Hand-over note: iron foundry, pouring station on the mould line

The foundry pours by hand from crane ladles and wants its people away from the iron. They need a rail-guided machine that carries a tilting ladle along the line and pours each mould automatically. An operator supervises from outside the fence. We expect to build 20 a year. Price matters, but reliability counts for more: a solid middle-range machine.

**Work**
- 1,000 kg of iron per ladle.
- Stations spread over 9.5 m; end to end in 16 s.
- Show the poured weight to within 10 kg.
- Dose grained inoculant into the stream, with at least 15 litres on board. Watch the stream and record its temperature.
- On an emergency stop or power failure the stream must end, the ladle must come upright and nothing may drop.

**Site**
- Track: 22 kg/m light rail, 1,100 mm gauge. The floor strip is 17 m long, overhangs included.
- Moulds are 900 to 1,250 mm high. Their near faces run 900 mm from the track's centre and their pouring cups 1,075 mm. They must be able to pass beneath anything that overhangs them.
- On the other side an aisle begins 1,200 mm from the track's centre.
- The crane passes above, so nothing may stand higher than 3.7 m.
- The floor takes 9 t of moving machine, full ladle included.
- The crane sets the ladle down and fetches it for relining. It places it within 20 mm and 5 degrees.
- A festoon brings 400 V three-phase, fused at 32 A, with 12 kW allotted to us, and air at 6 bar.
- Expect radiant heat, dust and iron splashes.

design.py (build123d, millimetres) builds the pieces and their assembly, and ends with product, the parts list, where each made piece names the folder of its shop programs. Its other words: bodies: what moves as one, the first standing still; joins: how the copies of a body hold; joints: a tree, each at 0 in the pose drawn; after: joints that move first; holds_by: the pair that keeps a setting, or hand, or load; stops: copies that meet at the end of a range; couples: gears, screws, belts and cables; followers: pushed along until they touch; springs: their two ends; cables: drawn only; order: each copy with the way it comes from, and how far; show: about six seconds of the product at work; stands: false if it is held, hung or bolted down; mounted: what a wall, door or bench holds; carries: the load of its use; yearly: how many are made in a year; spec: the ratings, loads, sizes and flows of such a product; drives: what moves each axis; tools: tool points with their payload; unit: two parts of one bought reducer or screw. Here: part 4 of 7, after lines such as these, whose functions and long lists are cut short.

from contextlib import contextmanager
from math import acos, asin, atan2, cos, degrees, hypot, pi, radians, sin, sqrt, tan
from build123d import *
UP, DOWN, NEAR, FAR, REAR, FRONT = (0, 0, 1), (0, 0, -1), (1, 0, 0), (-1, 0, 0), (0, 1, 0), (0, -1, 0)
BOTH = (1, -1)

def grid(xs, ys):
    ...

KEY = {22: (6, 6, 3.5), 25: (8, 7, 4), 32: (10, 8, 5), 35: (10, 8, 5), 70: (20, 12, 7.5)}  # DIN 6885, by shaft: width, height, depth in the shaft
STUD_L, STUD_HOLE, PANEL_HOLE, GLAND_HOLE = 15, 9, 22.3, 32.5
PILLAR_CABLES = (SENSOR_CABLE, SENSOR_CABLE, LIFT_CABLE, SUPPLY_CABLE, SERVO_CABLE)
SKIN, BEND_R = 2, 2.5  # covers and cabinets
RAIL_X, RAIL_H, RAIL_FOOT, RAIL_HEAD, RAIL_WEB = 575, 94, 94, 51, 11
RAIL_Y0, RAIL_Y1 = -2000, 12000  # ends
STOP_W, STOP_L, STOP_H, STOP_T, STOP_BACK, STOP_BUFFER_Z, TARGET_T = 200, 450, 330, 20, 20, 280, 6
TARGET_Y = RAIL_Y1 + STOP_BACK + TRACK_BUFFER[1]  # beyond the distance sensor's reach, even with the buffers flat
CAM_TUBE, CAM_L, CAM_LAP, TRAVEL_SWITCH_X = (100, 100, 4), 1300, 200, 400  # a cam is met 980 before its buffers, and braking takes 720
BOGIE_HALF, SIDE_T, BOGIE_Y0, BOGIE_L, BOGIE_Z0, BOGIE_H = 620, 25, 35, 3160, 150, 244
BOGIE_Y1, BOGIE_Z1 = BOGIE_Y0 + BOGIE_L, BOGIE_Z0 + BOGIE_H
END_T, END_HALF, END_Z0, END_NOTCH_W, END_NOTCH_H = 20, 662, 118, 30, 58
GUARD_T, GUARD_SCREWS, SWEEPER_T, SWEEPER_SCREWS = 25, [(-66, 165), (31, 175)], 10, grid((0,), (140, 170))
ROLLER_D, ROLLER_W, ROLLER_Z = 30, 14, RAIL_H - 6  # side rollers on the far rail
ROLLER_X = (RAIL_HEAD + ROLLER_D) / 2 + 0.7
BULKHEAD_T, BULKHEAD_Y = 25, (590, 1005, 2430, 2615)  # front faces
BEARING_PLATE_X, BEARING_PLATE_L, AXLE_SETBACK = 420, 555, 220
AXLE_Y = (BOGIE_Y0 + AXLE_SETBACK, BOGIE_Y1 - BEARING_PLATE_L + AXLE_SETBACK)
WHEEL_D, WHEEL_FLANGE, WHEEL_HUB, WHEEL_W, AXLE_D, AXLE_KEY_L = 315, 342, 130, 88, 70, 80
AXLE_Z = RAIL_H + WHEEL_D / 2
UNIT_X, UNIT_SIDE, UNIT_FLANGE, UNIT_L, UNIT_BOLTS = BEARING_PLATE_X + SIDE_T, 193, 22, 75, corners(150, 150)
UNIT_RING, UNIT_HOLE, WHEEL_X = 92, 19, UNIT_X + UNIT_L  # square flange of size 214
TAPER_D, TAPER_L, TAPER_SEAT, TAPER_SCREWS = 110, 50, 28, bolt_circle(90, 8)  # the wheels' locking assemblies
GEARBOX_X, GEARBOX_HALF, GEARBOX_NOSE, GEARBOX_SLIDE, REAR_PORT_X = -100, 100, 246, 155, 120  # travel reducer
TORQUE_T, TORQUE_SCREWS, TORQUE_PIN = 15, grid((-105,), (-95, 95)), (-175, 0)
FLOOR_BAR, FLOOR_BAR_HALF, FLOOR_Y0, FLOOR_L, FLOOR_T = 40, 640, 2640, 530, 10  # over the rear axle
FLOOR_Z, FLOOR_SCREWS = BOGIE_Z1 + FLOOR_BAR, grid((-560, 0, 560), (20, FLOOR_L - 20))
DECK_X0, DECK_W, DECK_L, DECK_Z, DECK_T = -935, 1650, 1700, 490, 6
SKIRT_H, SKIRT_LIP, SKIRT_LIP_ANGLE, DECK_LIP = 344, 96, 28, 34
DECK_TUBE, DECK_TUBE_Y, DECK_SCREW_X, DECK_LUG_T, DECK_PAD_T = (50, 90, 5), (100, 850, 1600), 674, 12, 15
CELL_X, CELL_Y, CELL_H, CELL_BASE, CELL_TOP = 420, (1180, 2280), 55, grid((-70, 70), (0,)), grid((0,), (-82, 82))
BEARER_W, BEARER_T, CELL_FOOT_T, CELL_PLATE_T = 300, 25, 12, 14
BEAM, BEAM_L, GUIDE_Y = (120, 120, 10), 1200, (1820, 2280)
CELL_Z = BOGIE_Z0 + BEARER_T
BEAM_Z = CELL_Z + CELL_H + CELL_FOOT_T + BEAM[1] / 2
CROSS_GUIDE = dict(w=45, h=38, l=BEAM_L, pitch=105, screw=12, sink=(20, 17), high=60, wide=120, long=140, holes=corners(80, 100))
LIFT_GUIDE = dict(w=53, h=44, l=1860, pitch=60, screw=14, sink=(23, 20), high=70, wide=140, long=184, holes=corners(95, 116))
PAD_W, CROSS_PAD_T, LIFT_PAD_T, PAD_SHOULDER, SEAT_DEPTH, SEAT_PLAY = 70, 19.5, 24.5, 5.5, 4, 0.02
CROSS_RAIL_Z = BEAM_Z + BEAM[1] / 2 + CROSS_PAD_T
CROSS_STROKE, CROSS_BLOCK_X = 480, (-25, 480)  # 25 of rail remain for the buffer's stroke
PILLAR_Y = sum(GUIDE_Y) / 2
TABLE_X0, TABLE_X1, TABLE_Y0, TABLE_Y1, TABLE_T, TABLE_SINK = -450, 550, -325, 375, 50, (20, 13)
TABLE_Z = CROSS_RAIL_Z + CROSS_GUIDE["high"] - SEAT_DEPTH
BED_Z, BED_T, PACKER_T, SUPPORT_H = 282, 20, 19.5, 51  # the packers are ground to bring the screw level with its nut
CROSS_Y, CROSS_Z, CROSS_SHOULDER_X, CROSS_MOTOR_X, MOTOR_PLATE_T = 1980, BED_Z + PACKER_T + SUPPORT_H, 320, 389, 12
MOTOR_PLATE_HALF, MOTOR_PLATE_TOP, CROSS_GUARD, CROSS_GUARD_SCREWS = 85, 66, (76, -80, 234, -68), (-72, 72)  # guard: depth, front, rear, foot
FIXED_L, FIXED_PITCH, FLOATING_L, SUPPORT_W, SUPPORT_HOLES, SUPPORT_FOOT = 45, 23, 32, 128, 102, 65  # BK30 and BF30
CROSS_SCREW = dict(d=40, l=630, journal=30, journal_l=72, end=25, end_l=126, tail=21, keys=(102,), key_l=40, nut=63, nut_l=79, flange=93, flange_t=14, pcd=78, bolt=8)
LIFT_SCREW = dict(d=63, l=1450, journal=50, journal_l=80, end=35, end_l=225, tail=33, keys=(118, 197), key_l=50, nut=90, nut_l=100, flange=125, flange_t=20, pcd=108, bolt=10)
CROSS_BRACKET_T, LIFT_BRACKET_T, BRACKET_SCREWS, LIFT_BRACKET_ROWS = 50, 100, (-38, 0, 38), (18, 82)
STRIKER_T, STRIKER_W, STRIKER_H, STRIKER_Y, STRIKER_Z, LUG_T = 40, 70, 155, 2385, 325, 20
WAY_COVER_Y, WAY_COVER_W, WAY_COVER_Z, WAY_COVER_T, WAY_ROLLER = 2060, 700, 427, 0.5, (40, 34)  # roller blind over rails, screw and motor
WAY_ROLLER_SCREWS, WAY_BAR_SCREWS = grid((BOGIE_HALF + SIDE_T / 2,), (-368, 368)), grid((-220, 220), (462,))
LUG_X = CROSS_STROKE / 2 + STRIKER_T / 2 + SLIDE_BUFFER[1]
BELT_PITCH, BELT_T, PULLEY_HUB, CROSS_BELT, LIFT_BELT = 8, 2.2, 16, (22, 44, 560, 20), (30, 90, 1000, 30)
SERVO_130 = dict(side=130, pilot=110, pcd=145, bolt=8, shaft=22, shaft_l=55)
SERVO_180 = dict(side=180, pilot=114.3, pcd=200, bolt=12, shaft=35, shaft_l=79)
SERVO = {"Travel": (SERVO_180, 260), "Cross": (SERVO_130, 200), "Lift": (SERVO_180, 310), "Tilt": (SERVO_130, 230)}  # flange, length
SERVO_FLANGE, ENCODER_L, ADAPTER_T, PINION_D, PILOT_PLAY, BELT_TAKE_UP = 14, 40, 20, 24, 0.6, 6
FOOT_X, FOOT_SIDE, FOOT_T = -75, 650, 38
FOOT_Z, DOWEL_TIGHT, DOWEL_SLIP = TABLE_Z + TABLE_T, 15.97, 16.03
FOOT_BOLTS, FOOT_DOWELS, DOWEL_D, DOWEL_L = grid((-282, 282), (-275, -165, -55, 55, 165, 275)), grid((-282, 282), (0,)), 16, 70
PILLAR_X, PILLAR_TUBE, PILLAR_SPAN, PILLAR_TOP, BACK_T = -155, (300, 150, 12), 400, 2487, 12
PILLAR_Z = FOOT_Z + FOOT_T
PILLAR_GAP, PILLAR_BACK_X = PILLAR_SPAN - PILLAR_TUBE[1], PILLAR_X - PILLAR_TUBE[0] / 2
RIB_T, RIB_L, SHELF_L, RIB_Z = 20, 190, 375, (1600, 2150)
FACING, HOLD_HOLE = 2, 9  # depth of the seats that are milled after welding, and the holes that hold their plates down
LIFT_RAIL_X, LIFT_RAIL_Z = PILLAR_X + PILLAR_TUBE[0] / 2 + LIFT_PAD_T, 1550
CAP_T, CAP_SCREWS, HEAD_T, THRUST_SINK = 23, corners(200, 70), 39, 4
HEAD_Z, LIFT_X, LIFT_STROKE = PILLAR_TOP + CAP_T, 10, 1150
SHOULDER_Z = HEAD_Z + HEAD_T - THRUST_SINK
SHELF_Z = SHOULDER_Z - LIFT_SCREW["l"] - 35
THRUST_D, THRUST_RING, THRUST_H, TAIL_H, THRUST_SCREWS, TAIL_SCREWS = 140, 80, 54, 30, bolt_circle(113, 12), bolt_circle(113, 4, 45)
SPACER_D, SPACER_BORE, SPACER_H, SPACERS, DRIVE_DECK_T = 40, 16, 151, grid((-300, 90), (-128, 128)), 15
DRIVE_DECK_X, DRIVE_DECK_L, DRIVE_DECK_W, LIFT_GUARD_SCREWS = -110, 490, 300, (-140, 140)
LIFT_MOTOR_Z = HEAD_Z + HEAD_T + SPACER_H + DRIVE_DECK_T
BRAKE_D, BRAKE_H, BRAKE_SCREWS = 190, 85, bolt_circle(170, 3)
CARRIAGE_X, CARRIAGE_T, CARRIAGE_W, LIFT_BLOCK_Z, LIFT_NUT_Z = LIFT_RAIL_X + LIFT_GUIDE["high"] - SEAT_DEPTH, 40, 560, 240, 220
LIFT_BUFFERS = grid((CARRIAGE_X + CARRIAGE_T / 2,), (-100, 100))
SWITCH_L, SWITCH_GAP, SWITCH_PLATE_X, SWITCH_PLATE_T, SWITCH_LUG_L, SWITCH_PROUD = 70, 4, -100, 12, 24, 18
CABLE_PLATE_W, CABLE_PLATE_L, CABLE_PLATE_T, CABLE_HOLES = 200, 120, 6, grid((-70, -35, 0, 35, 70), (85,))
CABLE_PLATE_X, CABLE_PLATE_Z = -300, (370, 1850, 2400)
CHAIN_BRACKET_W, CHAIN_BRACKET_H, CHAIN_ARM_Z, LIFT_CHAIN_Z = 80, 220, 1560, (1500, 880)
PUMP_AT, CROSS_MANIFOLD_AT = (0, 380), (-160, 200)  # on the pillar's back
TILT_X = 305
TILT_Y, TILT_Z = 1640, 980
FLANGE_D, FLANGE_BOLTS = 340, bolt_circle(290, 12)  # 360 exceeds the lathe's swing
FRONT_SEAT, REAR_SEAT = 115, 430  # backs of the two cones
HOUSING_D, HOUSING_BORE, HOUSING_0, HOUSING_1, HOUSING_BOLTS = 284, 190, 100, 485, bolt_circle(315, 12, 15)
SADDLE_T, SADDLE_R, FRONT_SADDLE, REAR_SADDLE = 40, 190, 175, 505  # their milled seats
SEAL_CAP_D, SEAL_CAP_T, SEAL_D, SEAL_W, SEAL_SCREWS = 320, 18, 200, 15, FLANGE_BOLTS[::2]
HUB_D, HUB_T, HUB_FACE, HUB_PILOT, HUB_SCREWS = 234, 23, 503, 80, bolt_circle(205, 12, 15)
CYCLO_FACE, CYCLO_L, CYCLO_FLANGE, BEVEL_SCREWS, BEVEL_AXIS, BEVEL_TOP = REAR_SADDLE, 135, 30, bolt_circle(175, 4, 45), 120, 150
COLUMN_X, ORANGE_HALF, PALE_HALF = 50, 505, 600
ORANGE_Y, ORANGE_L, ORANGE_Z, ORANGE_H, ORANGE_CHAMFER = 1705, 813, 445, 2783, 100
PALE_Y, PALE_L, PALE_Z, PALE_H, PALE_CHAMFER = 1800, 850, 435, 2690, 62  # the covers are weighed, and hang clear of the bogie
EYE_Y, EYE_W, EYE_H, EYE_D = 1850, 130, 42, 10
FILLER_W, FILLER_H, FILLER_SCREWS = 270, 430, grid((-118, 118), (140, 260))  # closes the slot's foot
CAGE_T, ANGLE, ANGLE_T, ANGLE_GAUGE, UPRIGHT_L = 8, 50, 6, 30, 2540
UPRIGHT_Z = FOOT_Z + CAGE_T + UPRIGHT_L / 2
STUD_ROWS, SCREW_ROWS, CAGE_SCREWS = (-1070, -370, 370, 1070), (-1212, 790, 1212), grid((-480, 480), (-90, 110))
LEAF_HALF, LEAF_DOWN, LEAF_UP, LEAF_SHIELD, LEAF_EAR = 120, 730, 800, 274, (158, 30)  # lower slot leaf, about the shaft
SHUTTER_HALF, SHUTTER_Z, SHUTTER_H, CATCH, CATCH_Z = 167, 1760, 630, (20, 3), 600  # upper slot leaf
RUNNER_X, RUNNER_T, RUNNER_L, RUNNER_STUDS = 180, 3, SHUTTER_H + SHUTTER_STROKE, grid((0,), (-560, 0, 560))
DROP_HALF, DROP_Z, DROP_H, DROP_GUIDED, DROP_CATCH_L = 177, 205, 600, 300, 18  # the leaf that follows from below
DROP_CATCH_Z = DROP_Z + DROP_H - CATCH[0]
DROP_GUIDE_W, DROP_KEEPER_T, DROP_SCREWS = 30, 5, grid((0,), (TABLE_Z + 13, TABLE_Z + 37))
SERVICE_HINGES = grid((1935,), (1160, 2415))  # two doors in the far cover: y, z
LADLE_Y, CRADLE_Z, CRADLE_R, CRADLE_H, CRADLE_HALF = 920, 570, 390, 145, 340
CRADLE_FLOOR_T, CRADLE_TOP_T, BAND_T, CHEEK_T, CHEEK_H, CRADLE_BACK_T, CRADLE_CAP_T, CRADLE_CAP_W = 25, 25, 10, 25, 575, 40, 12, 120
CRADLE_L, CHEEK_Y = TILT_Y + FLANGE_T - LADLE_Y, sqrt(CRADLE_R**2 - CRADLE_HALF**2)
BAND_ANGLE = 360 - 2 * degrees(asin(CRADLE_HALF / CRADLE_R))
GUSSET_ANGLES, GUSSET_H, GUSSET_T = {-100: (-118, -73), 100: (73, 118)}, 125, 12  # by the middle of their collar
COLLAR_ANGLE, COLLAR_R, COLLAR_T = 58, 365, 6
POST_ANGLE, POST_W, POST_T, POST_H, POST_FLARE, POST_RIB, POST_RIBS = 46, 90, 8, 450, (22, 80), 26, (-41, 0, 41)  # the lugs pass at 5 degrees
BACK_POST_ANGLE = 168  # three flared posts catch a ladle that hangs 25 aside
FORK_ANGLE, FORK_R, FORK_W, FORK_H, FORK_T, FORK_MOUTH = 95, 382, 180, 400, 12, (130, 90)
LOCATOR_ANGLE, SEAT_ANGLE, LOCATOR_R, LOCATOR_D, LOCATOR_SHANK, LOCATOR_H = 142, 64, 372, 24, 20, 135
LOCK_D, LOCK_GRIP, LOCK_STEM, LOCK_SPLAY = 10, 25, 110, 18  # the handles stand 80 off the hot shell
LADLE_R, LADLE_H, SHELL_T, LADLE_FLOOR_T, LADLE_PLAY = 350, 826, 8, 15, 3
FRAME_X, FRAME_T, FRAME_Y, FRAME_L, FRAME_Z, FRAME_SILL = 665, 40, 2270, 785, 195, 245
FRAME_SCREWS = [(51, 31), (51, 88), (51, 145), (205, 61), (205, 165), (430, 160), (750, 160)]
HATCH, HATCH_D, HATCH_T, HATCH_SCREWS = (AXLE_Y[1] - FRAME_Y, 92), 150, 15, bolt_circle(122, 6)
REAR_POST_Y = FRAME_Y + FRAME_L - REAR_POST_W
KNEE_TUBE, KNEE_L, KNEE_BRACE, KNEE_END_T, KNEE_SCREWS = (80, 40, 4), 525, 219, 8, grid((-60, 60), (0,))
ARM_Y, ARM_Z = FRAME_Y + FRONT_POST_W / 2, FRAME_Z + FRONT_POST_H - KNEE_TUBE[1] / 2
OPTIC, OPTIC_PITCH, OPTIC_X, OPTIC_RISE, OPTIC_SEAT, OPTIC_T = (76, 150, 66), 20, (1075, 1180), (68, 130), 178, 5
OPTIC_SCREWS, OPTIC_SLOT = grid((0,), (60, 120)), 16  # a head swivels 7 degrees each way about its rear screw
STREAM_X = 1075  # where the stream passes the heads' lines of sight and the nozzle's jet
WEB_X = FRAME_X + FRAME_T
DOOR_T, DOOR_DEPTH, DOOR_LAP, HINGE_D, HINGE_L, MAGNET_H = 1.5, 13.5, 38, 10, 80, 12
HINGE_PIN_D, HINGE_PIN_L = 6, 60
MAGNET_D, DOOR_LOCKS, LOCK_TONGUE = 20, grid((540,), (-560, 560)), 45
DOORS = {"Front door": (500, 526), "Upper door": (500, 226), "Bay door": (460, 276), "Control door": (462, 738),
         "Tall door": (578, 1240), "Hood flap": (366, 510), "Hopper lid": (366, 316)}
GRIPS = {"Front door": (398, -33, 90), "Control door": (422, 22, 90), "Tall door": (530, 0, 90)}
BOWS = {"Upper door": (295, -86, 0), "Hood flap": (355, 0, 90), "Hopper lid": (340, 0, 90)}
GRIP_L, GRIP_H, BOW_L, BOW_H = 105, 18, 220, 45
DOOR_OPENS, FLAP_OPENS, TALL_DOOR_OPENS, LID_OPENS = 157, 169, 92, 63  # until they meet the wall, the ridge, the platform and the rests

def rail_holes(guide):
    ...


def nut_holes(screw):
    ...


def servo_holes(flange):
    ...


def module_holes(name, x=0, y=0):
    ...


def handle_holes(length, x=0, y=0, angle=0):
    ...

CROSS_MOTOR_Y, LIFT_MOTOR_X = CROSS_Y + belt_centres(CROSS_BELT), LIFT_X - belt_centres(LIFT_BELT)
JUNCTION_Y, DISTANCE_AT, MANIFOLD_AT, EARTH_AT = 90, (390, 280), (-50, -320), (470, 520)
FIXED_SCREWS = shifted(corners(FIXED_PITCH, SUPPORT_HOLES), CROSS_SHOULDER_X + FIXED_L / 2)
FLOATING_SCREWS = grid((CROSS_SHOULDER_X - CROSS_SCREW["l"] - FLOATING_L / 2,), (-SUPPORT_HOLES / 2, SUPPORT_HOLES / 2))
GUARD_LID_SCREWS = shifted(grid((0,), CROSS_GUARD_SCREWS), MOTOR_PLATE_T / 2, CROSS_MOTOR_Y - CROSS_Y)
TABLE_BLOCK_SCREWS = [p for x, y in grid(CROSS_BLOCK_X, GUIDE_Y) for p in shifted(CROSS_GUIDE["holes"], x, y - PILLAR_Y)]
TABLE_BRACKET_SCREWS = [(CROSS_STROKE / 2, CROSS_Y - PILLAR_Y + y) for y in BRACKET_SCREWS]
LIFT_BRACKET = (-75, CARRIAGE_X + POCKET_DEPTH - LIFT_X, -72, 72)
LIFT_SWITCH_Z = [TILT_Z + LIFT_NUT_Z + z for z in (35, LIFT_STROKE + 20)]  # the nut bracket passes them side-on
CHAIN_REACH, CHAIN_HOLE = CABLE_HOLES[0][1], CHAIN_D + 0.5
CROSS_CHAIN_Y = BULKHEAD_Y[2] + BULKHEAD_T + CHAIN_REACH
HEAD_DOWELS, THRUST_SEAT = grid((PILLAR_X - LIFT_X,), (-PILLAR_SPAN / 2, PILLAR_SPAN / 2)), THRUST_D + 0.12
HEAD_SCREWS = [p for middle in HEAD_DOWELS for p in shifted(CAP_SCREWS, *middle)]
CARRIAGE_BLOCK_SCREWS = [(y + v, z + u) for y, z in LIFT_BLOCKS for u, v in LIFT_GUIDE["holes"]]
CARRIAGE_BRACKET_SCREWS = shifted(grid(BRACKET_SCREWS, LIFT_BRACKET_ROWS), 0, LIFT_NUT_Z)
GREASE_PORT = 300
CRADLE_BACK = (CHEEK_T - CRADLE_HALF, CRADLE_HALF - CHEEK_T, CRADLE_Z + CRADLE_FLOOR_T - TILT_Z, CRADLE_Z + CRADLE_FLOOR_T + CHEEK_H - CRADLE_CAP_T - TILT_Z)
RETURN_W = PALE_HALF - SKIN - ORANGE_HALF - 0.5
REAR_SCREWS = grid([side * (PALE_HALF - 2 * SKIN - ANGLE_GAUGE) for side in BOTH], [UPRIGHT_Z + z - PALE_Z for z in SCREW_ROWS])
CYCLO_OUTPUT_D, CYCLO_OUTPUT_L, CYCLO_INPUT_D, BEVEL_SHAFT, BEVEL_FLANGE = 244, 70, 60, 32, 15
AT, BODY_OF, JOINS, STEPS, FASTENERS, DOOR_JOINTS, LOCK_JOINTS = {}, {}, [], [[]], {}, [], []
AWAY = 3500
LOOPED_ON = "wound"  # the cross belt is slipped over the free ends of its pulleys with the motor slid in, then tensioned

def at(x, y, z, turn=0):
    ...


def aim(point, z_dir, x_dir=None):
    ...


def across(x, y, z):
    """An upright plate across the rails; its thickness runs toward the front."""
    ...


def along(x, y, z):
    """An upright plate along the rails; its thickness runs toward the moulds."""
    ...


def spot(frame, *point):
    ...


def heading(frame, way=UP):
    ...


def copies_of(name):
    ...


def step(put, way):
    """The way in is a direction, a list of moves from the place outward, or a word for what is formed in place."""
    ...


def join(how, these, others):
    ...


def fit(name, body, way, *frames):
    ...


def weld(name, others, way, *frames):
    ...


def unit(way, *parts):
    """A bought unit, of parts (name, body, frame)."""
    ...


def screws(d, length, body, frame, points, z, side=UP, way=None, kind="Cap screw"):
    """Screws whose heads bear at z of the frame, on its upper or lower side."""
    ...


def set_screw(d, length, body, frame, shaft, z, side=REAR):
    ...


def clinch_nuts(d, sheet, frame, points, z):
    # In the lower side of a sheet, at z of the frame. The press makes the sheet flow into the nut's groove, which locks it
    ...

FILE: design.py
def line_cable_plate(copy):
    for d, (x, y) in zip(PILLAR_CABLES, CABLE_HOLES):
        join("snap", fit(f"Cord grip {d}", BODY_OF[copy], [(0, 0, 100), (0, AWAY, 0)], AT[copy] * Pos(x, y, 0)), [copy])


def key_seat(frame, shaft, z):
    return frame * aim((shaft / 2 - KEY[shaft][2], 0, z), NEAR, UP)


@contextmanager
def built_aside(name, way):
    STEPS.append([])
    yield
    STEPS[-2].append({"group": name, "steps": STEPS.pop()})
    step(["@" + name], way)


def servo(axis, body, frame, way):
    return unit(way, (f"{axis} motor", body, frame), (f"{axis} rotor", f"{axis.lower()} rotor", frame))


def servo_screws(axis, length, body, frame):
    flange = SERVO[axis][0]
    screws(flange["bolt"], length, body, frame, servo_holes(flange), -SERVO_FLANGE, DOWN)


def motor_nuts(flange, body, frame, way=None):
    fit(f"Prevailing nut M{flange['bolt']}", body, way, *[frame * Pos(x, y, 0) for x, y in servo_holes(flange)])


def end_switch(body, frame, seat, nut_way, way=None):
    """It looks side-on at what passes it. Its gap is set by its thread and kept by a thin nut."""
    fit("Proximity switch", body, way, frame)
    fit("Switch nut", body, nut_way, frame * aim((0, 0, seat), DOWN))


def chain_end(bracket, side):
    """The fitting from which an energy chain leaves its bracket, upward or downward."""
    frame = AT[bracket] * Pos(0, 0, CABLE_PLATE_T / 2) * aim((0, 0, 0), side, NEAR) * Pos(0, 0, CABLE_PLATE_T / 2)
    for name, seat in (("Chain end", frame), ("Chain nut", frame * aim((0, 0, -CABLE_PLATE_T), DOWN))):
        fit(name, BODY_OF[bracket], [tuple(heading(seat, (0, 0, 20))), (0, AWAY, 0)], seat)


def module(name, body, frame, way=None):
    fit(name, body, way, frame)
    screws(5, 10, body, frame, module_holes(name), 3, way=way)


def panel_switch(head, contacts, frame, way):
    fit(head, "bogie", None, frame)
    fit(contacts, "bogie", way, frame * Pos(0, 0, -SKIN))


def door_lock(body, seat, axis):
    """Its tongue is turned clear, as when the door is hung; a quarter turn of the key brings it behind the cabinet's frame."""
    lock = f"door lock {len(LOCK_JOINTS) + 1}"
    parts = unit(heading(seat, DOWN), ("Door lock body", body, seat), ("Door lock cam", lock, seat))
    fit("Door lock nut", body, None, seat * Pos(0, 0, DOOR_DEPTH))
    LOCK_JOINTS.append({"name": lock, "type": "hinge", "on": body, "moves": lock, "at": spot(seat), "axis": heading(seat, axis), "range": [0, 90],
                        "holds_by": parts})  # by the detents inside it


def hang_door(name, body, wall, frame, opens):
    (wide, high), on = DOORS[name], BODY_OF[wall[0]]
    magnet = join("glue", fit("Door magnet", on, None, frame * Pos(wide - 22, high / 2 - 27, 0)), wall)
    # The two hinges oppose each other. Their pins are driven in last, from the middle where the door is high enough for that
    inward = high > 5 * HINGE_L
    knuckles = [((0, side * (high / 2 - 0.75 * HINGE_L), HINGE_D / 2), -side if inward else side) for side in BOTH]
    halves = weld("Hinge pin half", wall, heading(frame), *[frame * aim(knuckle, (0, side, 0), DOWN) for knuckle, side in knuckles])
    with built_aside(body, heading(frame)):
        leaf = fit(name, body, None, frame)
        for piece, handles, length in (("Door grip", GRIPS, GRIP_L), ("Bow handle", BOWS, BOW_L)):
            if name in handles:
                x, y, turn = handles[name]
                fit("Flap handle" if name in ("Hood flap", "Hopper lid") else piece, body, None, frame * at(x, y, DOOR_DEPTH, turn))
                screws(5, 10, body, frame, handle_holes(length, x, y, turn), DOOR_DEPTH - DOOR_T, DOWN)
        if name == "Tall door":  # mains or a moving drive lies behind it
            for place, axis in zip(DOOR_LOCKS, (UP, DOWN)):
                door_lock(body, frame * at(*place, 0, -90), axis)
        weld("Hinge socket half", leaf, heading(frame, FAR), *[frame * aim(knuckle, (0, -side, 0), NEAR) for knuckle, side in knuckles])
        if name == "Tall door":
            join("glue", fit("Door gasket", body, heading(frame, DOWN), frame), leaf)
    for half in halves:
        way = [tuple(heading(AT[half], (0, 0, HINGE_PIN_L + 2))), tuple(heading(frame, (0, 0, AWAY)))]
        join("press", fit("Hinge pin", on, way, AT[half] * aim((0, 0, HINGE_L / 2), DOWN)), [half])
    DOOR_JOINTS.append({"name": body, "type": "hinge", "on": on, "moves": body, "at": spot(frame, 0, 0, HINGE_D / 2),
                        "axis": heading(frame, FRONT), "range": [0, opens], "holds_by": magnet + leaf})


def lay_track():
    fit("Rail", "track", UP, *[across(side * RAIL_X, (RAIL_Y0 + RAIL_Y1) / 2, 0) for side in BOTH])
    stops = [at(side * RAIL_X, y, 0, turn) for y, turn in ((RAIL_Y0, 0), (RAIL_Y1, 180)) for side in BOTH]
    for frame in stops:
        base = fit("Stop base", "track", UP, frame)
        face = weld("Stop face", base, UP, frame * across(0, -STOP_BACK, STOP_T))
        weld("Stop gusset", base + face, UP, frame * along(-STOP_T / 2, -STOP_BACK - STOP_T, STOP_T))
    for base, y in (("Stop base-1", RAIL_Y0 - CAM_LAP + CAM_L / 2), ("Stop base-3", RAIL_Y1 + CAM_LAP - CAM_L / 2)):
        weld("Track cam", [base], UP, across(RAIL_X - (STOP_W + CAM_TUBE[0]) / 2, y, CAM_TUBE[1] / 2))
    weld("Laser target", ["Stop gusset-3"], UP, across(0, TARGET_Y + TARGET_T, DISTANCE_AT[1]))
    for frame in stops:
        fit("Track buffer", "track", None, frame * aim((0, -STOP_BACK, STOP_BUFFER_Z), REAR))


GEARBOX = along(GEARBOX_X, AXLE_Y[1], AXLE_Z)
TRAVEL_MOTOR = aim(spot(GEARBOX, GEARBOX_NOSE, 0, 0), FRONT, NEAR)
FRONT_FACE, REAR_FACE = BOGIE_Y0 - END_T, BOGIE_Y1 + END_T
BOGIE_CABLE_PLATE = at(CABLE_PLATE_X, BULKHEAD_Y[2] + BULKHEAD_T, CABLE_PLATE_Z[0])
TRAVEL_SWITCHES = [aim((TRAVEL_SWITCH_X, y + side * SWITCH_LUG_L, CAM_TUBE[1] + SWITCH_GAP), UP, (side, 0, 0)) for side, y in zip(BOTH, (BOGIE_Y0, BOGIE_Y1))]
# The striker's edge meets these 20 before a buffer and passes in front of them; braking takes 16
CROSS_SWITCHES = [aim((side * CROSS_STROKE / 2, STRIKER_Y + STRIKER_W / 2 + SWITCH_GAP, BOGIE_Z1 + SWITCH_LUG_L), REAR, FAR) for side in BOTH]

def weld_bogie():
    sides = fit("Side plate", "bogie", UP, *[along(x, BOGIE_Y0, BOGIE_Z0) for x in (BOGIE_HALF, -BOGIE_HALF - SIDE_T)])
    bulkheads = weld("Bulkhead", sides, UP, *[across(0, y + BULKHEAD_T, BOGIE_Z0) for y in BULKHEAD_Y])
    front = weld("Front plate", sides, FRONT, across(0, BOGIE_Y0, 0))
    rear = weld("Rear plate", sides, REAR, across(0, REAR_FACE, 0))
    for y, ends in zip(AXLE_Y, (front + bulkheads[:1], rear + bulkheads[3:])):
        weld("Bearing plate", ends, UP, *[along(x, y, AXLE_Z) for x in (BEARING_PLATE_X, -UNIT_X)])
    for y, bulkhead in zip(CELL_Y, bulkheads[1:]):
        weld("Cell bearer", sides + [bulkhead], UP, at(0, y, BOGIE_Z0))
    weld("Torque lug", bulkheads[3:], UP, GEARBOX * Pos(0, 0, GEARBOX_HALF + TORQUE_T))
    weld("Cable plate", bulkheads[2:3], UP, BOGIE_CABLE_PLATE)
    weld("Chain bracket", bulkheads[2:3] + ["Cable plate-1"], UP, BOGIE_CABLE_PLATE * Pos(0, CHAIN_REACH, CHAIN_BRACKET_H))
    for switch, wall in zip(CROSS_SWITCHES + TRAVEL_SWITCHES, 2 * bulkheads[2:3] + front + rear):
        weld("Switch lug", [wall], UP if wall in bulkheads else DOWN, switch * Pos(0, 0, SWITCH_PROUD))
    for side, turn in zip(sides, (0, 180)):
        weld("Deck lug", [side], UP, *[at(0, y, BOGIE_Z1 - DECK_PAD_T - DECK_LUG_T, turn) for y in DECK_TUBE_Y])
    weld("Floor bearer", sides, UP, *[along(0, FLOOR_Y0 + y, FLOOR_Z - FLOOR_BAR / 2) for _, y in FLOOR_SCREWS[:2]])


def fit_running_gear():
    for body, y in zip(("front axle", "rear axle"), AXLE_Y):
        ends = [aim((0, y, AXLE_Z), way, UP) for way in (NEAR, FAR)]
        for end in ends:
            unit(DOWN, ("Axle bearing housing", "bogie", end * Pos(0, 0, UNIT_X)), ("Axle bearing ring", body, end * Pos(0, 0, UNIT_X)))
            screws(16, 70, "bogie", end, UNIT_BOLTS, BEARING_PLATE_X, DOWN, [tuple(heading(end, (0, 0, -80))), (0, 0, -500)])
            fit("Prevailing nut M16", "bogie", [tuple(heading(end, (0, 0, 70))), (0, 0, -500)], *[end * Pos(x, y, UNIT_X + UNIT_FLANGE) for x, y in UNIT_BOLTS])
            fit("Wheel", body, DOWN, end * Pos(0, 0, WHEEL_X))
        if body == "rear axle":
            with built_aside("travel reducer", DOWN):
                reducer = unit(UP, ("Travel reducer case", "bogie", GEARBOX), ("Travel reducer output", body, ends[0] * Pos(0, 0, GEARBOX_X)),
                               ("Travel reducer input", "travel rotor", TRAVEL_MOTOR))
                arm = fit("Torque arm", "bogie", NEAR, GEARBOX * Pos(0, 0, GEARBOX_HALF))
                bolts = screws(16, 40, "bogie", GEARBOX, TORQUE_SCREWS, GEARBOX_HALF + TORQUE_T)
        axle = fit("Axle", body, NEAR, ends[0])
        if body == "rear axle":
            fit("Axle key", body, UP, key_seat(ends[0], AXLE_D, GEARBOX_X))
            STEPS[-1][-1]["aside"] = dict.fromkeys(reducer + arm + bolts, (-GEARBOX_SLIDE, 0, 0))
            screws(16, 40, "bogie", GEARBOX, [TORQUE_PIN], GEARBOX_HALF, DOWN, [(-60, 0, 0), (0, 0, -500)], "Hexagon bolt")
        join("clamp", copies_of("Axle bearing ring")[-2:], axle)
        for end, wheel in zip(ends, copies_of("Wheel")[-2:]):
            join("clamp", fit("Locking assembly", body, None, end * Pos(0, 0, WHEEL_X + TAPER_SEAT)), axle + [wheel])
    servo("Travel", "bogie", TRAVEL_MOTOR, REAR)
    servo_screws("Travel", 30, "bogie", TRAVEL_MOTOR)
    for name, x, t, points, length in (("Rail guard", -RAIL_X, GUARD_T, GUARD_SCREWS, 40), ("Rail sweeper", RAIL_X, SWEEPER_T, SWEEPER_SCREWS, 25)):
        for frame, z, side in ((across(x, FRONT_FACE, 0), t, UP), (across(x, REAR_FACE + t, 0), 0, DOWN)):
            with built_aside(f"{name.lower()} {len(copies_of(name)) + 1}", heading(frame, side)):
                fit(name, "bogie", UP, frame)
                if name == "Rail guard":
                    fit("Side roller", "bogie", DOWN, *[frame * aim((s * ROLLER_X, ROLLER_Z, t / 2), FRONT) for s in BOTH])
            screws(10, length, "bogie", frame, points, z, side)
    for switch in TRAVEL_SWITCHES:
        end_switch("bogie", switch, SWITCH_PROUD, DOWN, DOWN)
    module("Distance sensor", "bogie", aim((DISTANCE_AT[0], REAR_FACE, DISTANCE_AT[1]), REAR, FAR))


SIDE_FRAME = along(FRAME_X, FRAME_Y, FRAME_Z)
OPTICS = [at(x, ARM_Y - KNEE_TUBE[0] / 2, ARM_Z - KNEE_TUBE[1] / 2 + rise) * Rot(OPTIC_PITCH, 0, 0) * Pos(0, -OPTIC_SEAT, 0) for x, rise in zip(OPTIC_X, OPTIC_RISE)]


def fit_side_frame():
    fit("Frame spacer", "bogie", NEAR, along(BOGIE_HALF + SIDE_T, FRAME_Y, FRAME_Z))
    with built_aside("side frame", NEAR):
        frame = fit("Side frame", "bogie", NEAR, SIDE_FRAME)
        weld("Rear post", frame, UP, along(FRAME_X, REAR_POST_Y, FRAME_Z))
        arm = weld("Knee arm", frame, NEAR, along(WEB_X + KNEE_L / 2, ARM_Y, ARM_Z))
        weld("Knee brace", frame + arm, FRONT, aim((WEB_X + KNEE_BRACE / 2, ARM_Y, ARM_Z - (KNEE_TUBE[1] + KNEE_BRACE) / 2), (1, 0, 1), REAR))
        weld("Knee end", arm, NEAR, along(WEB_X + KNEE_L, ARM_Y, ARM_Z))
        for bracket, seat in zip(("Camera bracket", "Pyrometer bracket"), OPTICS):
            weld(bracket, arm, FRONT, seat)
        for head, seat in zip(("Stream camera", "Pyrometer"), OPTICS):
            swivel = Pos(*OPTIC_SCREWS[1])
            x, y, _ = spot(seat * swivel)
            aimed = seat * swivel * Rot(0, 0, degrees(atan2(STREAM_X - x, (y - LADLE_Y) / cos(radians(OPTIC_PITCH))))) * swivel.inverse()
            fit(head, "bogie", None, aimed)
            screws(6, 12, "bogie", aimed, OPTIC_SCREWS, -OPTIC_T, DOWN, kind="Button screw")
    screws(16, 75, "bogie", SIDE_FRAME, FRAME_SCREWS[:5], BOGIE_HALF - FRAME_X, DOWN, [(-90, 0, 0), (0, 0, AWAY)])
    for point, aside in zip(FRAME_SCREWS[5:], BOTH):
        screws(16, 75, "bogie", SIDE_FRAME, [point], BOGIE_HALF - FRAME_X, DOWN, [(-320, 0, 0), (0, 20 * aside, AWAY)])
    hatch = SIDE_FRAME * Pos(*HATCH, FRAME_T)
    fit("Axle hatch", "bogie", NEAR, hatch)
    screws(6, 25, "bogie", hatch, HATCH_SCREWS, HATCH_T)


CELLS = [at(x, y, CELL_Z) for x, y in grid((CELL_X, -CELL_X), CELL_Y)]
CROSS_SPINDLE = aim((CROSS_SHOULDER_X, CROSS_Y, CROSS_Z), NEAR, UP)
CROSS_MOTOR = aim((CROSS_MOTOR_X, CROSS_MOTOR_Y, CROSS_Z), NEAR, DOWN)
CROSS_PULLEY_X = CROSS_MOTOR_X + MOTOR_PLATE_T + 2


def weld_weighing_frame():
    beams = fit("Weigh beam", "bogie", UP, *[along(0, y, BEAM_Z) for y in (CELL_Y[0], *GUIDE_Y)])
    ends = [side * (BEAM_L - BEAM[0]) / 2 for side in BOTH]
    weld("Weigh girder", beams[:2], UP, *[across(x, (CELL_Y[0] + GUIDE_Y[0]) / 2, BEAM_Z) for x in ends])
    stubs = weld("Weigh stub", beams[1:], UP, *[across(x, PILLAR_Y, BEAM_Z) for x in ends])
    bed = weld("Drive bed", beams[1:] + stubs, UP, at(0, PILLAR_Y, BED_Z - BED_T))
    weld("Motor plate", bed, UP, along(CROSS_MOTOR_X, CROSS_MOTOR_Y, CROSS_Z))
    for k, beam in enumerate(beams[::2]):
        weld("Cell foot", [beam], DOWN, *[cell * Pos(0, 0, CELL_H) for cell in CELLS[k::2]])
    for y, beam, turn in zip(GUIDE_Y, beams[1:], (180, 0)):
        weld("Cross pad", [beam], UP, at(0, y, CROSS_RAIL_Z - CROSS_PAD_T, turn))
    weld("Stop lug", beams[2:], REAR, *[along(x, STRIKER_Y, STRIKER_Z) for x in (LUG_X, -LUG_X - LUG_T)])


def fit_guide(axis, guide, length, fixed, moving, rail, stations):
    fit(f"{axis} guide rail", fixed, None, rail)
    screws(guide["screw"], length, fixed, rail, rail_holes(guide), guide["h"] - guide["sink"][1])
    fit(f"{axis} guide block", moving, heading(rail, NEAR), *[rail * Pos(x, 0, 0) for x in stations])


def fit_pulley(name, body, frame, shaft):
    fit(name, body, None, frame)
    set_screw(8, 10, body, frame, shaft, PULLEY_HUB / 2)


def fit_cross_drive():
    nut, tail = aim(((CROSS_STROKE + CROSS_BRACKET_T) / 2, CROSS_Y, CROSS_Z), FAR, UP), -CROSS_SCREW["l"]
    for name, x in (("Fixed packer", FIXED_L / 2), ("Floating packer", tail - FLOATING_L / 2)):
        fit(name, "bogie", UP, at(CROSS_SHOULDER_X + x, CROSS_Y, BED_Z))
    with built_aside("cross screw", UP):
        spindle = unit(UP, ("Cross ball screw", "cross screw", CROSS_SPINDLE), ("Cross ball nut", "column", nut))[:1]
        fit("Cross nut bracket", "column", FAR, nut)
        screws(8, 30, "column", nut, nut_holes(CROSS_SCREW), -CROSS_SCREW["flange_t"], DOWN)
        unit(NEAR, ("Fixed bearing housing", "bogie", CROSS_SPINDLE * at(0, 0, 0, -90)), ("Fixed bearing ring", "cross screw", CROSS_SPINDLE))
        fit("Cross lock nut", "cross screw", NEAR, CROSS_SPINDLE * Pos(0, 0, FIXED_L))
        ring = unit(FAR, ("Floating bearing housing", "bogie", CROSS_SPINDLE * at(0, 0, tail - FLOATING_L, -90)),
                    ("Floating bearing ring", "cross screw", CROSS_SPINDLE * aim((0, 0, tail), DOWN)))[1:]
        join("press", ring, spindle)
        fit("Cross key", "cross screw", UP, key_seat(CROSS_SPINDLE, CROSS_SCREW["end"], CROSS_SCREW["keys"][0]))
        fit_pulley("Cross screw pulley", "cross screw", CROSS_SPINDLE * Pos(0, 0, CROSS_PULLEY_X - CROSS_SHOULDER_X), CROSS_SCREW["end"])
    screws(12, 100, "bogie", at(0, CROSS_Y, BED_Z + PACKER_T), FIXED_SCREWS + FLOATING_SCREWS, SUPPORT_FOOT)
    with built_aside("cross motor", [(-65, 0, 0), (0, 0, 500)]):
        servo("Cross", "bogie", CROSS_MOTOR, UP)
        fit_pulley("Cross motor pulley", "cross rotor", CROSS_MOTOR * Pos(0, 0, CROSS_PULLEY_X - CROSS_MOTOR_X), SERVO_130["shaft"])
    screws(8, 40, "bogie", CROSS_MOTOR, servo_holes(SERVO_130), -SERVO_FLANGE, DOWN, [(-280, 0, 0), (0, 0, 500)])
    motor_nuts(SERVO_130, "bogie", CROSS_MOTOR * Pos(0, 0, MOTOR_PLATE_T), [(20, 0, 0), (0, 0, 500)])
    fit("Cross belt", "bogie", LOOPED_ON, aim((CROSS_PULLEY_X + PULLEY_HUB + 2.5, CROSS_Y, CROSS_Z), NEAR, REAR))


def guard_cross_belt():
    frame = at(CROSS_MOTOR_X, CROSS_Y, CROSS_Z)
    with built_aside("cross guard", UP):
        weld("Cross guard wall", fit("Cross guard lid", "bogie", UP, frame), DOWN, frame * Pos(0, 0, CROSS_GUARD[3]))
    screws(5, 10, "bogie", frame, GUARD_LID_SCREWS, MOTOR_PLATE_TOP + SKIN, kind="Button screw")


def fit_cross_slide():
    fit("Load cell", "bogie", UP, *CELLS)
    screws(12, 35, "bogie", Pos(), [spot(cell, *p, 0)[:2] for cell in CELLS for p in CELL_BASE], CELL_Z + CELL_PLATE_T)
    module("Junction box", "bogie", at(0, CELL_Y[1] + JUNCTION_Y, CELL_Z, 90))
    with built_aside("weighing frame", UP):
        weld_weighing_frame()
        for y in GUIDE_Y:
            fit_guide("Cross", CROSS_GUIDE, 35, "bogie", "column", at(0, y, CROSS_RAIL_Z), CROSS_BLOCK_X)
        fit_cross_drive()
        for side in BOTH:
            fit("Slide buffer", "bogie", [(-40 * side, 0, 0), (0, 0, 500)], aim((side * LUG_X, STRIKER_Y, STRIKER_Z), (-side, 0, 0)))
    screws(12, 25, "bogie", Pos(), [spot(cell, *p, 0)[:2] for cell in CELLS for p in CELL_TOP], CELL_Z + CELL_H + CELL_FOOT_T)
    guard_cross_belt()
    for switch in CROSS_SWITCHES:
        end_switch("bogie", switch, SWITCH_PROUD, [(0, -30, 0), (0, 0, AWAY)], [(0, 60, 0), (0, 0, AWAY)])
    table = at(0, PILLAR_Y, TABLE_Z)
    with built_aside("cross carriage", UP):
        weld("Striker", fit("Cross carriage", "column", UP, table), DOWN, along((CROSS_STROKE - STRIKER_T) / 2, STRIKER_Y, TABLE_Z))
    for length, points in ((50, TABLE_BLOCK_SCREWS), (55, TABLE_BRACKET_SCREWS)):
        screws(12, length, "column", table, points, TABLE_T - TABLE_SINK[1])
    blind = at(0, WAY_COVER_Y, 0)
    unit(UP, ("Way cover roller", "bogie", blind), ("Way cover band", "bogie", blind), ("Way cover bar", "column", blind))
    screws(6, 12, "bogie", blind, WAY_ROLLER_SCREWS, BOGIE_Z1 + 3, kind="Button screw")
    screws(6, 12, "column", along(TABLE_X1, WAY_COVER_Y, 0), WAY_BAR_SCREWS, 3, way=[(20, 0, 0), (0, 0, AWAY)], kind="Button screw")


FOOT = at(FOOT_X, PILLAR_Y, FOOT_Z)
TUBE_Y = [PILLAR_Y - side * PILLAR_SPAN / 2 for side in BOTH]
PILLAR_CABLE_PLATES = [at(PILLAR_X, TUBE_Y[1] + PILLAR_TUBE[1] / 2, z) for z in CABLE_PLATE_Z[1:]]
LIFT_SPINDLE = at(LIFT_X, PILLAR_Y, SHOULDER_Z)
LIFT_MOTOR = aim((LIFT_MOTOR_X, PILLAR_Y, LIFT_MOTOR_Z), DOWN, REAR)
LIFT_PULLEY_Z, LIFT_SWITCH_Y = LIFT_MOTOR_Z - SERVO_180["shaft_l"], PILLAR_Y + 50


def weld_pillar():
    foot = fit("Pillar foot", "column", UP, FOOT * aim((0, 0, FOOT_T), DOWN, NEAR))  # its milled face down
    tubes = weld("Pillar tube", foot, UP, *[at(PILLAR_X, y, (PILLAR_Z + PILLAR_TOP) / 2) for y in TUBE_Y])
    back = weld("Pillar back", foot + tubes, FAR, along(PILLAR_BACK_X - BACK_T, PILLAR_Y, PILLAR_Z))
    weld("Pillar rib", back + tubes, NEAR, *[at(PILLAR_BACK_X, PILLAR_Y, z) for z in RIB_Z])
    weld("Bearing shelf", back + tubes, NEAR, at(LIFT_X, PILLAR_Y, SHELF_Z + FACING - RIB_T))
    weld("Switch plate", tubes[1:], NEAR, *[along(SWITCH_PLATE_X, LIFT_SWITCH_Y, z) for z in LIFT_SWITCH_Z])
    weld("Cable plate", tubes[1:], REAR, *PILLAR_CABLE_PLATES)
    weld("Chain arm", tubes[1:], REAR, at(PILLAR_X + CABLE_HOLES[0][0], CROSS_CHAIN_Y, CHAIN_ARM_Z))
    weld("Chain bracket", tubes[1:], REAR, at(*spot(PILLAR_CABLE_PLATES[0], *CABLE_HOLES[-1], 0)[:2], LIFT_CHAIN_Z[0]))
    for y, tube, way in zip(TUBE_Y, tubes, (UP, DOWN)):
        weld("Lift pad", [tube], NEAR, aim((LIFT_RAIL_X - LIFT_PAD_T, y, LIFT_RAIL_Z), NEAR, way))
        weld("Pillar cap", [tube], UP, at(PILLAR_X, y, PILLAR_TOP))


def fit_lift_drive():
    nut, shelf, head, deck = [at(LIFT_X, PILLAR_Y, z) for z in (TILT_Z + LIFT_NUT_Z, SHELF_Z, HEAD_Z, LIFT_MOTOR_Z)]
    ring = unit(UP, ("Tail bearing housing", "column", shelf), ("Tail bearing ring", "lift screw", LIFT_SPINDLE * aim((0, 0, -LIFT_SCREW["l"]), DOWN)))[1:]
    screws(10, 50, "column", shelf, TAIL_SCREWS, TAIL_H)  # tightened last, with the nut run down to centre the housing
    with built_aside("lift screw", UP):
        join("press", unit(UP, ("Lift ball screw", "lift screw", LIFT_SPINDLE), ("Lift ball nut", "carriage", nut))[:1], ring)
        fit("Lift nut bracket", "carriage", UP, nut)
        screws(10, 40, "carriage", nut, nut_holes(LIFT_SCREW), -LIFT_SCREW["flange_t"], DOWN)
    with built_aside("head plate", UP):
        fit("Head plate", "column", UP, head)
        fit("Slide buffer", "column", DOWN, *[aim((x, PILLAR_Y + y, HEAD_Z), DOWN) for x, y in LIFT_BUFFERS])
    for point, cap in zip(HEAD_DOWELS, copies_of("Pillar cap")):
        join("press", fit("Dowel", "column", UP, head * Pos(*point, HEAD_T - DOWEL_L)), [cap])
    screws(16, 60, "column", head, HEAD_SCREWS, HEAD_T)
    unit(UP, ("Thrust bearing housing", "column", LIFT_SPINDLE), ("Thrust bearing ring", "lift screw", LIFT_SPINDLE))
    screws(10, 80, "column", LIFT_SPINDLE, THRUST_SCREWS, THRUST_H)
    fit("Lift lock nut", "lift screw", UP, LIFT_SPINDLE * Pos(0, 0, THRUST_H))
    fit("Lift key", "lift screw", NEAR, *[key_seat(LIFT_SPINDLE, LIFT_SCREW["end"], z) for z in LIFT_SCREW["keys"]])
    fit_pulley("Lift screw pulley", "lift screw", at(LIFT_X, PILLAR_Y, LIFT_PULLEY_Z), LIFT_SCREW["end"])
    # The belt lies on this pulley's flange until the motor's pulley dips into it. To change it, the carriage is set down on its buffers
    fit("Lift belt", "column", UP, at(LIFT_X, PILLAR_Y, LIFT_PULLEY_Z + PULLEY_HUB + 2.5, 180))
    fit("Spacer", "column", UP, *[head * Pos(x, y, HEAD_T) for x, y in SPACERS])
    fit("Drive deck", "column", UP, deck * Pos(0, 0, -DRIVE_DECK_T))
    screws(12, 200, "column", deck, SPACERS, 0)
    with built_aside("lift motor", UP):
        servo("Lift", "column", LIFT_MOTOR, UP)
        small = at(LIFT_MOTOR_X, PILLAR_Y, LIFT_PULLEY_Z, 90)
        fit("Lift motor pulley", "lift rotor", DOWN, small)
        set_screw(8, 10, "lift rotor", small, SERVO_180["shaft"], PULLEY_HUB / 2)
    screws(12, 45, "column", LIFT_MOTOR, servo_holes(SERVO_180), DRIVE_DECK_T, way=[(0, 0, -60), (-AWAY, 0, 0)], kind="Hexagon bolt")
    motor_nuts(SERVO_180, "column", LIFT_MOTOR * aim((0, 0, -SERVO_FLANGE), DOWN, NEAR))
    unit(UP, ("Brake body", "column", deck), ("Brake disc", "lift screw", deck))
    screws(8, 100, "column", deck, BRAKE_SCREWS, BRAKE_H)
    for half in [deck * at(DRIVE_DECK_X, 0, 0, turn) for turn in (0, 180)]:
        fit("Lift guard", "column", [(0, 0, 20), tuple(heading(half, (0, AWAY, 0)))], half)
        screws(6, 10, "column", half * across(0, DRIVE_DECK_W / 2, -DRIVE_DECK_T / 2), grid(LIFT_GUARD_SCREWS, (0,)), -SKIN, DOWN, kind="Button screw")


def erect_pillar():
    with built_aside("pillar", UP):
        weld_pillar()
        for copy in copies_of("Cable plate")[1:]:
            line_cable_plate(copy)
        for bracket in ("Chain arm-1", "Chain bracket-2"):
            chain_end(bracket, DOWN)
        for y in TUBE_Y:
            rail = aim((LIFT_RAIL_X, y, LIFT_RAIL_Z), NEAR, UP)
            fit_guide("Lift", LIFT_GUIDE, 45, "column", "carriage", rail, [TILT_Z - LIFT_RAIL_Z + side * LIFT_BLOCK_Z for side in BOTH])
        face = LIFT_X + LIFT_BRACKET[0] - SWITCH_GAP
        for z in LIFT_SWITCH_Z:
            end_switch("column", aim((face, LIFT_SWITCH_Y, z), FAR), face - SWITCH_PLATE_X - SWITCH_PLATE_T, NEAR)
        fit("Slide buffer", "column", UP, *[at(x, PILLAR_Y + y, PILLAR_Z) for x, y in LIFT_BUFFERS])
        fit_lift_drive()
    join("press", fit("Dowel", "column", [(0, 0, 100), (0, -AWAY, 0)], *[FOOT * Pos(x, y, FOOT_T - DOWEL_L) for x, y in FOOT_DOWELS]), ["Cross carriage-1"])
    screws(24, 80, "column", FOOT, FOOT_BOLTS, FOOT_T, way=[(0, 0, 100), (0, -AWAY, 0)], kind="Hexagon bolt")


TILT = aim((TILT_X, TILT_Y, TILT_Z), REAR, UP)
TILT_MOTOR = aim(spot(TILT, BEVEL_TOP, 0, CYCLO_FACE + CYCLO_L + BEVEL_AXIS), DOWN, FAR)


def fit_lift_carriage():
    frame = along(CARRIAGE_X, PILLAR_Y, TILT_Z)
    with built_aside("lift carriage", [(60, 0, 0), (0, -AWAY, 0)]):
        carriage = fit("Lift carriage", "carriage", NEAR, frame)
        for name, s, way in (("Front saddle", FRONT_SADDLE, FRONT), ("Rear saddle", REAR_SADDLE, REAR)):
            weld(name, carriage, NEAR, aim((TILT_X, TILT_Y + s, TILT_Z), way, NEAR) * Pos(0, 0, FACING - SADDLE_T))
        chain_end(*weld("Chain bracket", carriage, REAR, at(CARRIAGE_X + CARRIAGE_T / 2, PILLAR_Y + CARRIAGE_W / 2 + CHAIN_REACH, LIFT_CHAIN_Z[1])), DOWN)
        module("Grease manifold", "carriage", frame * Pos(*MANIFOLD_AT, CARRIAGE_T))
    out = [(450, 0, 0), (0, 0, AWAY)]
    screws(14, 55, "carriage", frame, CARRIAGE_BLOCK_SCREWS, CARRIAGE_T, way=out)
    screws(16, 55, "carriage", frame, CARRIAGE_BRACKET_SCREWS, CARRIAGE_T, way=out)


def fit_tilt_head():
    cap, front, rear = TILT * Pos(0, 0, HOUSING_0 - SEAL_CAP_T), TILT * Pos(0, 0, FRONT_SEAT), TILT * aim((0, 0, REAR_SEAT), DOWN)
    with built_aside("tilt spindle", [(0, -400, 0), (0, 0, AWAY)]):
        shaft = fit("Tilt shaft", "cradle", REAR, TILT)
        fit("Lower leaf", "carriage", REAR, cap * Pos(0, 0, -SKIN))
        with built_aside("seal cap", REAR):
            join("press", fit("Seal cap", "carriage", REAR, cap), fit("Shaft seal", "carriage", FRONT, cap * Pos(0, 0, 1)))
        join("press", fit("Front bearing cone", "cradle", REAR, front), shaft)
        with built_aside("tilt housing", REAR):
            housing = fit("Tilt housing", "carriage", REAR, TILT)
            join("press", fit("Front bearing cup", "carriage", FRONT, front) + fit("Rear bearing cup", "carriage", REAR, rear), housing)
        fit("Rear bearing cone", "cradle", REAR, rear)
        fit("Tilt lock nut", "cradle", REAR, TILT * Pos(0, 0, REAR_SEAT))
        screws(8, 30, "carriage", cap, SEAL_SCREWS, -SKIN, DOWN, kind="Button screw")
    for side in BOTH:
        half = [(x, y) for x, y in HOUSING_BOLTS if x * side > 0]
        screws(12, 60, "carriage", TILT, half, FRONT_SADDLE + SADDLE_T - FACING, way=[(0, 70, 0), (0, 0, side * 115), (400, 0, 0), (0, 0, AWAY)])
    fit("Grease nipple", "carriage", [(0, 0, -20), (300, 0, 0), (0, 0, AWAY)], TILT * aim((-HOUSING_D / 2, 0, GREASE_PORT), FAR))
    reducer, hub, bevel = [TILT * Pos(0, 0, s) for s in (CYCLO_FACE, HUB_FACE, CYCLO_FACE + CYCLO_L)]
    with built_aside("tilt reducer", REAR):
        unit(REAR, ("Tilt reducer case", "carriage", reducer), ("Tilt reducer output", "cradle", reducer), ("Tilt reducer input", "tilt input", reducer))
        fit("Drive hub", "cradle", FRONT, hub)
        screws(12, 45, "cradle", hub, HUB_SCREWS, -HUB_T, DOWN)
    screws(12, 55, "carriage", reducer, HOUSING_BOLTS, CYCLO_FLANGE)
    unit(REAR, ("Bevel gearbox case", "carriage", bevel), ("Bevel gearbox output", "tilt input", bevel), ("Bevel gearbox input", "tilt rotor", TILT_MOTOR))
    screws(10, 35, "carriage", bevel, BEVEL_SCREWS, BEVEL_FLANGE)
    servo("Tilt", "carriage", TILT_MOTOR, UP)
    servo_screws("Tilt", 30, "carriage", TILT_MOTOR)


def fit_drop_leaf():
    edge = PILLAR_Y + TABLE_Y0
    back = edge - DROP_KEEPER_T - (RUNNER_T - SKIN) / 2
    with built_aside("drop leaf", [(0, -30, 0), (-400, 0, 0), (0, 0, AWAY)]):
        leaf = fit("Drop leaf", "drop leaf", UP, across(TILT_X, back, DROP_Z))
        weld("Drop catch", leaf, REAR, *[along(TILT_X + side * (LEAF_EAR[0] - DROP_CATCH_L / 2), back, DROP_CATCH_Z) for side in BOTH])
    for side in BOTH:
        x = TILT_X + side * RUNNER_X
        frame = at(x, back - SKIN / 2, 0, 90 - 90 * side) * across(0, RUNNER_T / 2, 0)
        with built_aside(f"drop guide {(3 - side) // 2}", [(side * 20, 0, 0), (0, 0, AWAY)]):
            runner = fit("Drop runner", "column", UP, frame)
            for way, z in ((UP, RUNNER_T), (DOWN, -DROP_KEEPER_T)):
                weld("Drop keeper", runner, heading(frame, way), frame * Pos(0, 0, z))
        screws(6, 25, "column", across(x, edge, 0), DROP_SCREWS, RUNNER_T + 2 * DROP_KEEPER_T, kind="Button screw")


def upright(side, half, y, leg, other_leg):
    """An angle of the cage. A cover's studs pass through its first leg."""
    return aim((COLUMN_X + side * (half - SKIN), y, UPRIGHT_Z), Vector(leg).cross(Vector(other_leg)), leg) * Pos(0, SKIN, 0)


def studs_in(uprights, depth):
    return [frame * aim((ANGLE_GAUGE, depth, z), REAR) for frame in uprights for z in STUD_ROWS]


def studded(name, cover, frame, studs):
    # A strip has its flush-headed studs clinched in under the press, and is then spot-welded to the cover
    with built_aside(f"{name.lower()} {len(copies_of(name)) + 1}", heading(studs[0])):
        strip = weld(name, cover, UP, frame)
        join("press", fit("Clinch stud", "column", heading(studs[0], DOWN), *studs), strip)


def stud_strips(cover, uprights):
    for frame in uprights:
        studded("Stud strip", cover, frame * across(ANGLE_GAUGE, 0, 0), studs_in([frame], -SKIN))


def weld_front_cover(uprights):
    inside = ORANGE_Y + SKIN
    cover = fit("Front cover", "column", UP, at(COLUMN_X, ORANGE_Y, ORANGE_Z))
    for way, x in ((NEAR, ORANGE_HALF - SKIN), (FAR, -ORANGE_HALF)):
        weld("Front cheek", cover, way, along(COLUMN_X + x, ORANGE_Y, ORANGE_Z))
    weld("Cover eye", cover, UP, across(COLUMN_X, EYE_Y, ORANGE_Z + ORANGE_H))
    stud_strips(cover, uprights)
    clinch_nuts(6, cover, across(TILT_X, inside, ORANGE_Z), FILLER_SCREWS, 0)
    runners = [at(TILT_X + side * RUNNER_X, inside, SHUTTER_Z + RUNNER_L / 2) * aim((0, 0, 0), REAR, (side, 0, 0)) for side in BOTH]
    for runner in runners:
        studded("Leaf runner", cover, runner, [runner * Pos(*point) for point in RUNNER_STUDS])
    with built_aside("upper leaf", REAR):
        back = inside + (RUNNER_T + SKIN) / 2
        weld("Leaf catch", fit("Upper leaf", "upper leaf", UP, across(TILT_X, back, SHUTTER_Z)), REAR, along(TILT_X, back, SHUTTER_Z + CATCH_Z))
    for runner in runners:
        fit("Leaf keeper", "column", REAR, runner * Pos(0, 0, RUNNER_T))
        fit("Flange nut", "column", REAR, *[runner * Pos(*point, RUNNER_T + SKIN) for point in RUNNER_STUDS])


def fit_covers():
    back = PALE_Y + PALE_L
    fronts = {side: [upright(side, ORANGE_HALF - 0.5, ORANGE_Y + SKIN, (-side, 0, 0), REAR)] for side in BOTH}
    flanks = {side: [upright(side, PALE_HALF, y, leg, (-side, 0, 0)) for y, leg in ((PALE_Y + SKIN + 1, REAR), (back - SKIN, FRONT))] for side in BOTH}
    cage = at(COLUMN_X, PILLAR_Y, FOOT_Z)
    with built_aside("cage", UP):
        uprights = weld("Upright", fit("Cage plate", "column", UP, cage), UP, *[frame for side in BOTH for frame in fronts[side] + flanks[side]])
        weld("Cage plate", uprights, UP, cage * Pos(0, 0, CAGE_T + UPRIGHT_L))
    screws(10, 25, "column", cage, CAGE_SCREWS, CAGE_T, way=[(0, 0, 80), (0, AWAY, 0)])
    for name, (y, z) in (("Grease pump", PUMP_AT), ("Grease manifold", CROSS_MANIFOLD_AT)):
        module(name, "column", aim((PILLAR_BACK_X - BACK_T, PILLAR_Y + y, PILLAR_Z + z), FAR, FRONT))
    with built_aside("front cover", [(0, -STUD_L, 0), (0, 0, AWAY)]):
        weld_front_cover(fronts[1] + fronts[-1])
    for side in BOTH:
        fit("Flange nut", "column", [(0, ANGLE + 5, 0), (side * AWAY, 0, 0)], *studs_in(fronts[side], ANGLE_T))
        x = COLUMN_X + side * (PALE_HALF - SKIN / 2) - SKIN / 2
        with built_aside(f"side cover {(3 - side) // 2}", [(side * (STUD_L - 1), 0, 0), (0, 0, AWAY)]):
            cover = fit("Side cover" if side > 0 else "Service cover", "column", UP, along(x, PALE_Y, PALE_Z))
            weld("Side return", cover, (-side, 0, 0), at(COLUMN_X + side * (PALE_HALF - SKIN - RETURN_W / 2), PALE_Y, PALE_Z))
            stud_strips(cover, flanks[side])
        fit("Flange nut", "column", [(-side * (ANGLE + 5), 0, 0), (0, AWAY, 0)], *studs_in(flanks[side], ANGLE_T))
    with built_aside("rear cover", [(0, 5, 0), (0, 0, AWAY)]):
        cover = fit("Rear cover", "column", UP, at(COLUMN_X, back, PALE_Z))
        for way, x in ((NEAR, PALE_HALF - SKIN), (FAR, -PALE_HALF)):
            weld("Bulge cheek", cover, way, along(COLUMN_X + x, back, PALE_Z))
    screws(6, 10, "column", across(COLUMN_X, back, PALE_Z), REAR_SCREWS, 0, DOWN, kind="Button screw")
    filler = across(TILT_X, ORANGE_Y, ORANGE_Z)
    fit("Slot filler", "column", [(0, -10, 0), (AWAY, 0, 0)], filler)
    screws(6, 10, "column", filler, FILLER_SCREWS, SKIN, kind="Button screw")

def hang_service_doors():
    for level, (y, z) in zip(("lower", "upper"), SERVICE_HINGES):
        hang_door("Tall door", f"{level} service door", ["Service cover-1"], aim((COLUMN_X - PALE_HALF, y, z), FAR, REAR), DOOR_OPENS)


def fit_deck():
    frame, under = at(DECK_X0, 0, DECK_Z - DECK_T), DECK_Z - DECK_T
    with built_aside("deck", [(0, 0, 35), (0, -DECK_L, 0), (0, 0, AWAY)]):
        deck = fit("Deck", "bogie", UP, frame)
        for y in DECK_TUBE_Y:
            bearer = weld("Deck bearer", deck, DOWN, along(DECK_X0 + DECK_W / 2, y, BOGIE_Z1 + DECK_TUBE[1] / 2))
            weld("Deck pad", bearer, DOWN, *[at(side * DECK_SCREW_X, y, BOGIE_Z1 - DECK_PAD_T) for side in BOTH])
        for side in BOTH:
            inner = DECK_X0 + DECK_W / 2 + side * (DECK_W / 2 - DECK_T)
            skirt = weld("Skirt", deck, DOWN, along(min(inner, inner + side * DECK_T), 0, under))
            weld("Skirt lip", skirt, DOWN, at(inner, DECK_L / 2, under - SKIRT_H, 90 - 90 * side) * Rot(0, SKIRT_LIP_ANGLE, 0) * along(0, 0, 0))
        weld("Deck lip", deck + copies_of("Skirt"), FRONT, across(DECK_X0, DECK_T, under))
    screws(10, 25, "bogie", Pos(), grid((-DECK_SCREW_X, DECK_SCREW_X), DECK_TUBE_Y), BOGIE_Z1 - DECK_PAD_T - DECK_LUG_T, DOWN, [(0, 0, -100), (0, -DECK_L, 0), (AWAY, 0, 0)])


CRADLE = at(TILT_X, LADLE_Y, CRADLE_Z)
LADLE = CRADLE * Pos(0, 0, CRADLE_FLOOR_T)
LOCATORS = [CRADLE * Rot(0, 0, side * LOCATOR_ANGLE) * at(LOCATOR_R, 0, CRADLE_H, -side * LOCK_SPLAY) for side in BOTH]


def fit_cradle():
    flange, clear = across(TILT_X, TILT_Y, TILT_Z), LADLE_R + LADLE_PLAY
    with built_aside("cradle", FRONT):
        floor = fit("Cradle floor", "cradle", UP, CRADLE)
        cheeks = weld("Cradle cheek", floor, UP, *[CRADLE * along(x, CHEEK_Y, CRADLE_FLOOR_T) for x in (CRADLE_HALF - CHEEK_T, -CRADLE_HALF)])
        back = weld("Cradle back", floor + cheeks, UP, flange)
        band = weld("Cradle band", floor, UP, CRADLE * at(0, 0, CRADLE_FLOOR_T, -90 - BAND_ANGLE / 2))
        top = weld("Cradle top", band + cheeks + back, UP, CRADLE * Pos(0, 0, CRADLE_H - CRADLE_TOP_T))
        weld("Cradle cap", cheeks + back, UP, at(TILT_X, LADLE_Y + CRADLE_L, TILT_Z + CRADLE_BACK[3]))
        for middle, angles in GUSSET_ANGLES.items():
            collar = weld("Cradle collar", top, UP, CRADLE * at(0, 0, CRADLE_H, middle - COLLAR_ANGLE / 2))
            weld("Cradle gusset", top + collar, UP, *[CRADLE * Rot(0, 0, a) * across(COLLAR_R + COLLAR_T, GUSSET_T / 2, CRADLE_H) for a in angles])
            weld("Cradle wedge", top + collar, UP, *[CRADLE * Rot(0, 0, a) * across(0, GUSSET_T / 2, CRADLE_H) for a in angles])
        weld("Cradle fork", top, UP, CRADLE * Rot(0, 0, FORK_ANGLE) * along(FORK_R, 0, CRADLE_H))
        for ray in [CRADLE * Rot(0, 0, angle) for angle in (POST_ANGLE, -POST_ANGLE, BACK_POST_ANGLE)]:
            post = weld("Guide post", top, UP, ray * across(clear, 0, CRADLE_H))
            weld("Guide rib", top + post, [tuple(heading(ray, (40, 0, 0))), (0, 0, AWAY)], *[ray * across(clear + POST_T, y + POST_T / 2, CRADLE_H) for y in POST_RIBS])
        weld("Locator", top, UP, *LOCATORS)  # a jig pin in each cross hole clocks them for welding
    screws(20, 75, "cradle", flange, FLANGE_BOLTS, CRADLE_BACK_T, way=[(0, -130, 0), (0, 0, AWAY)])
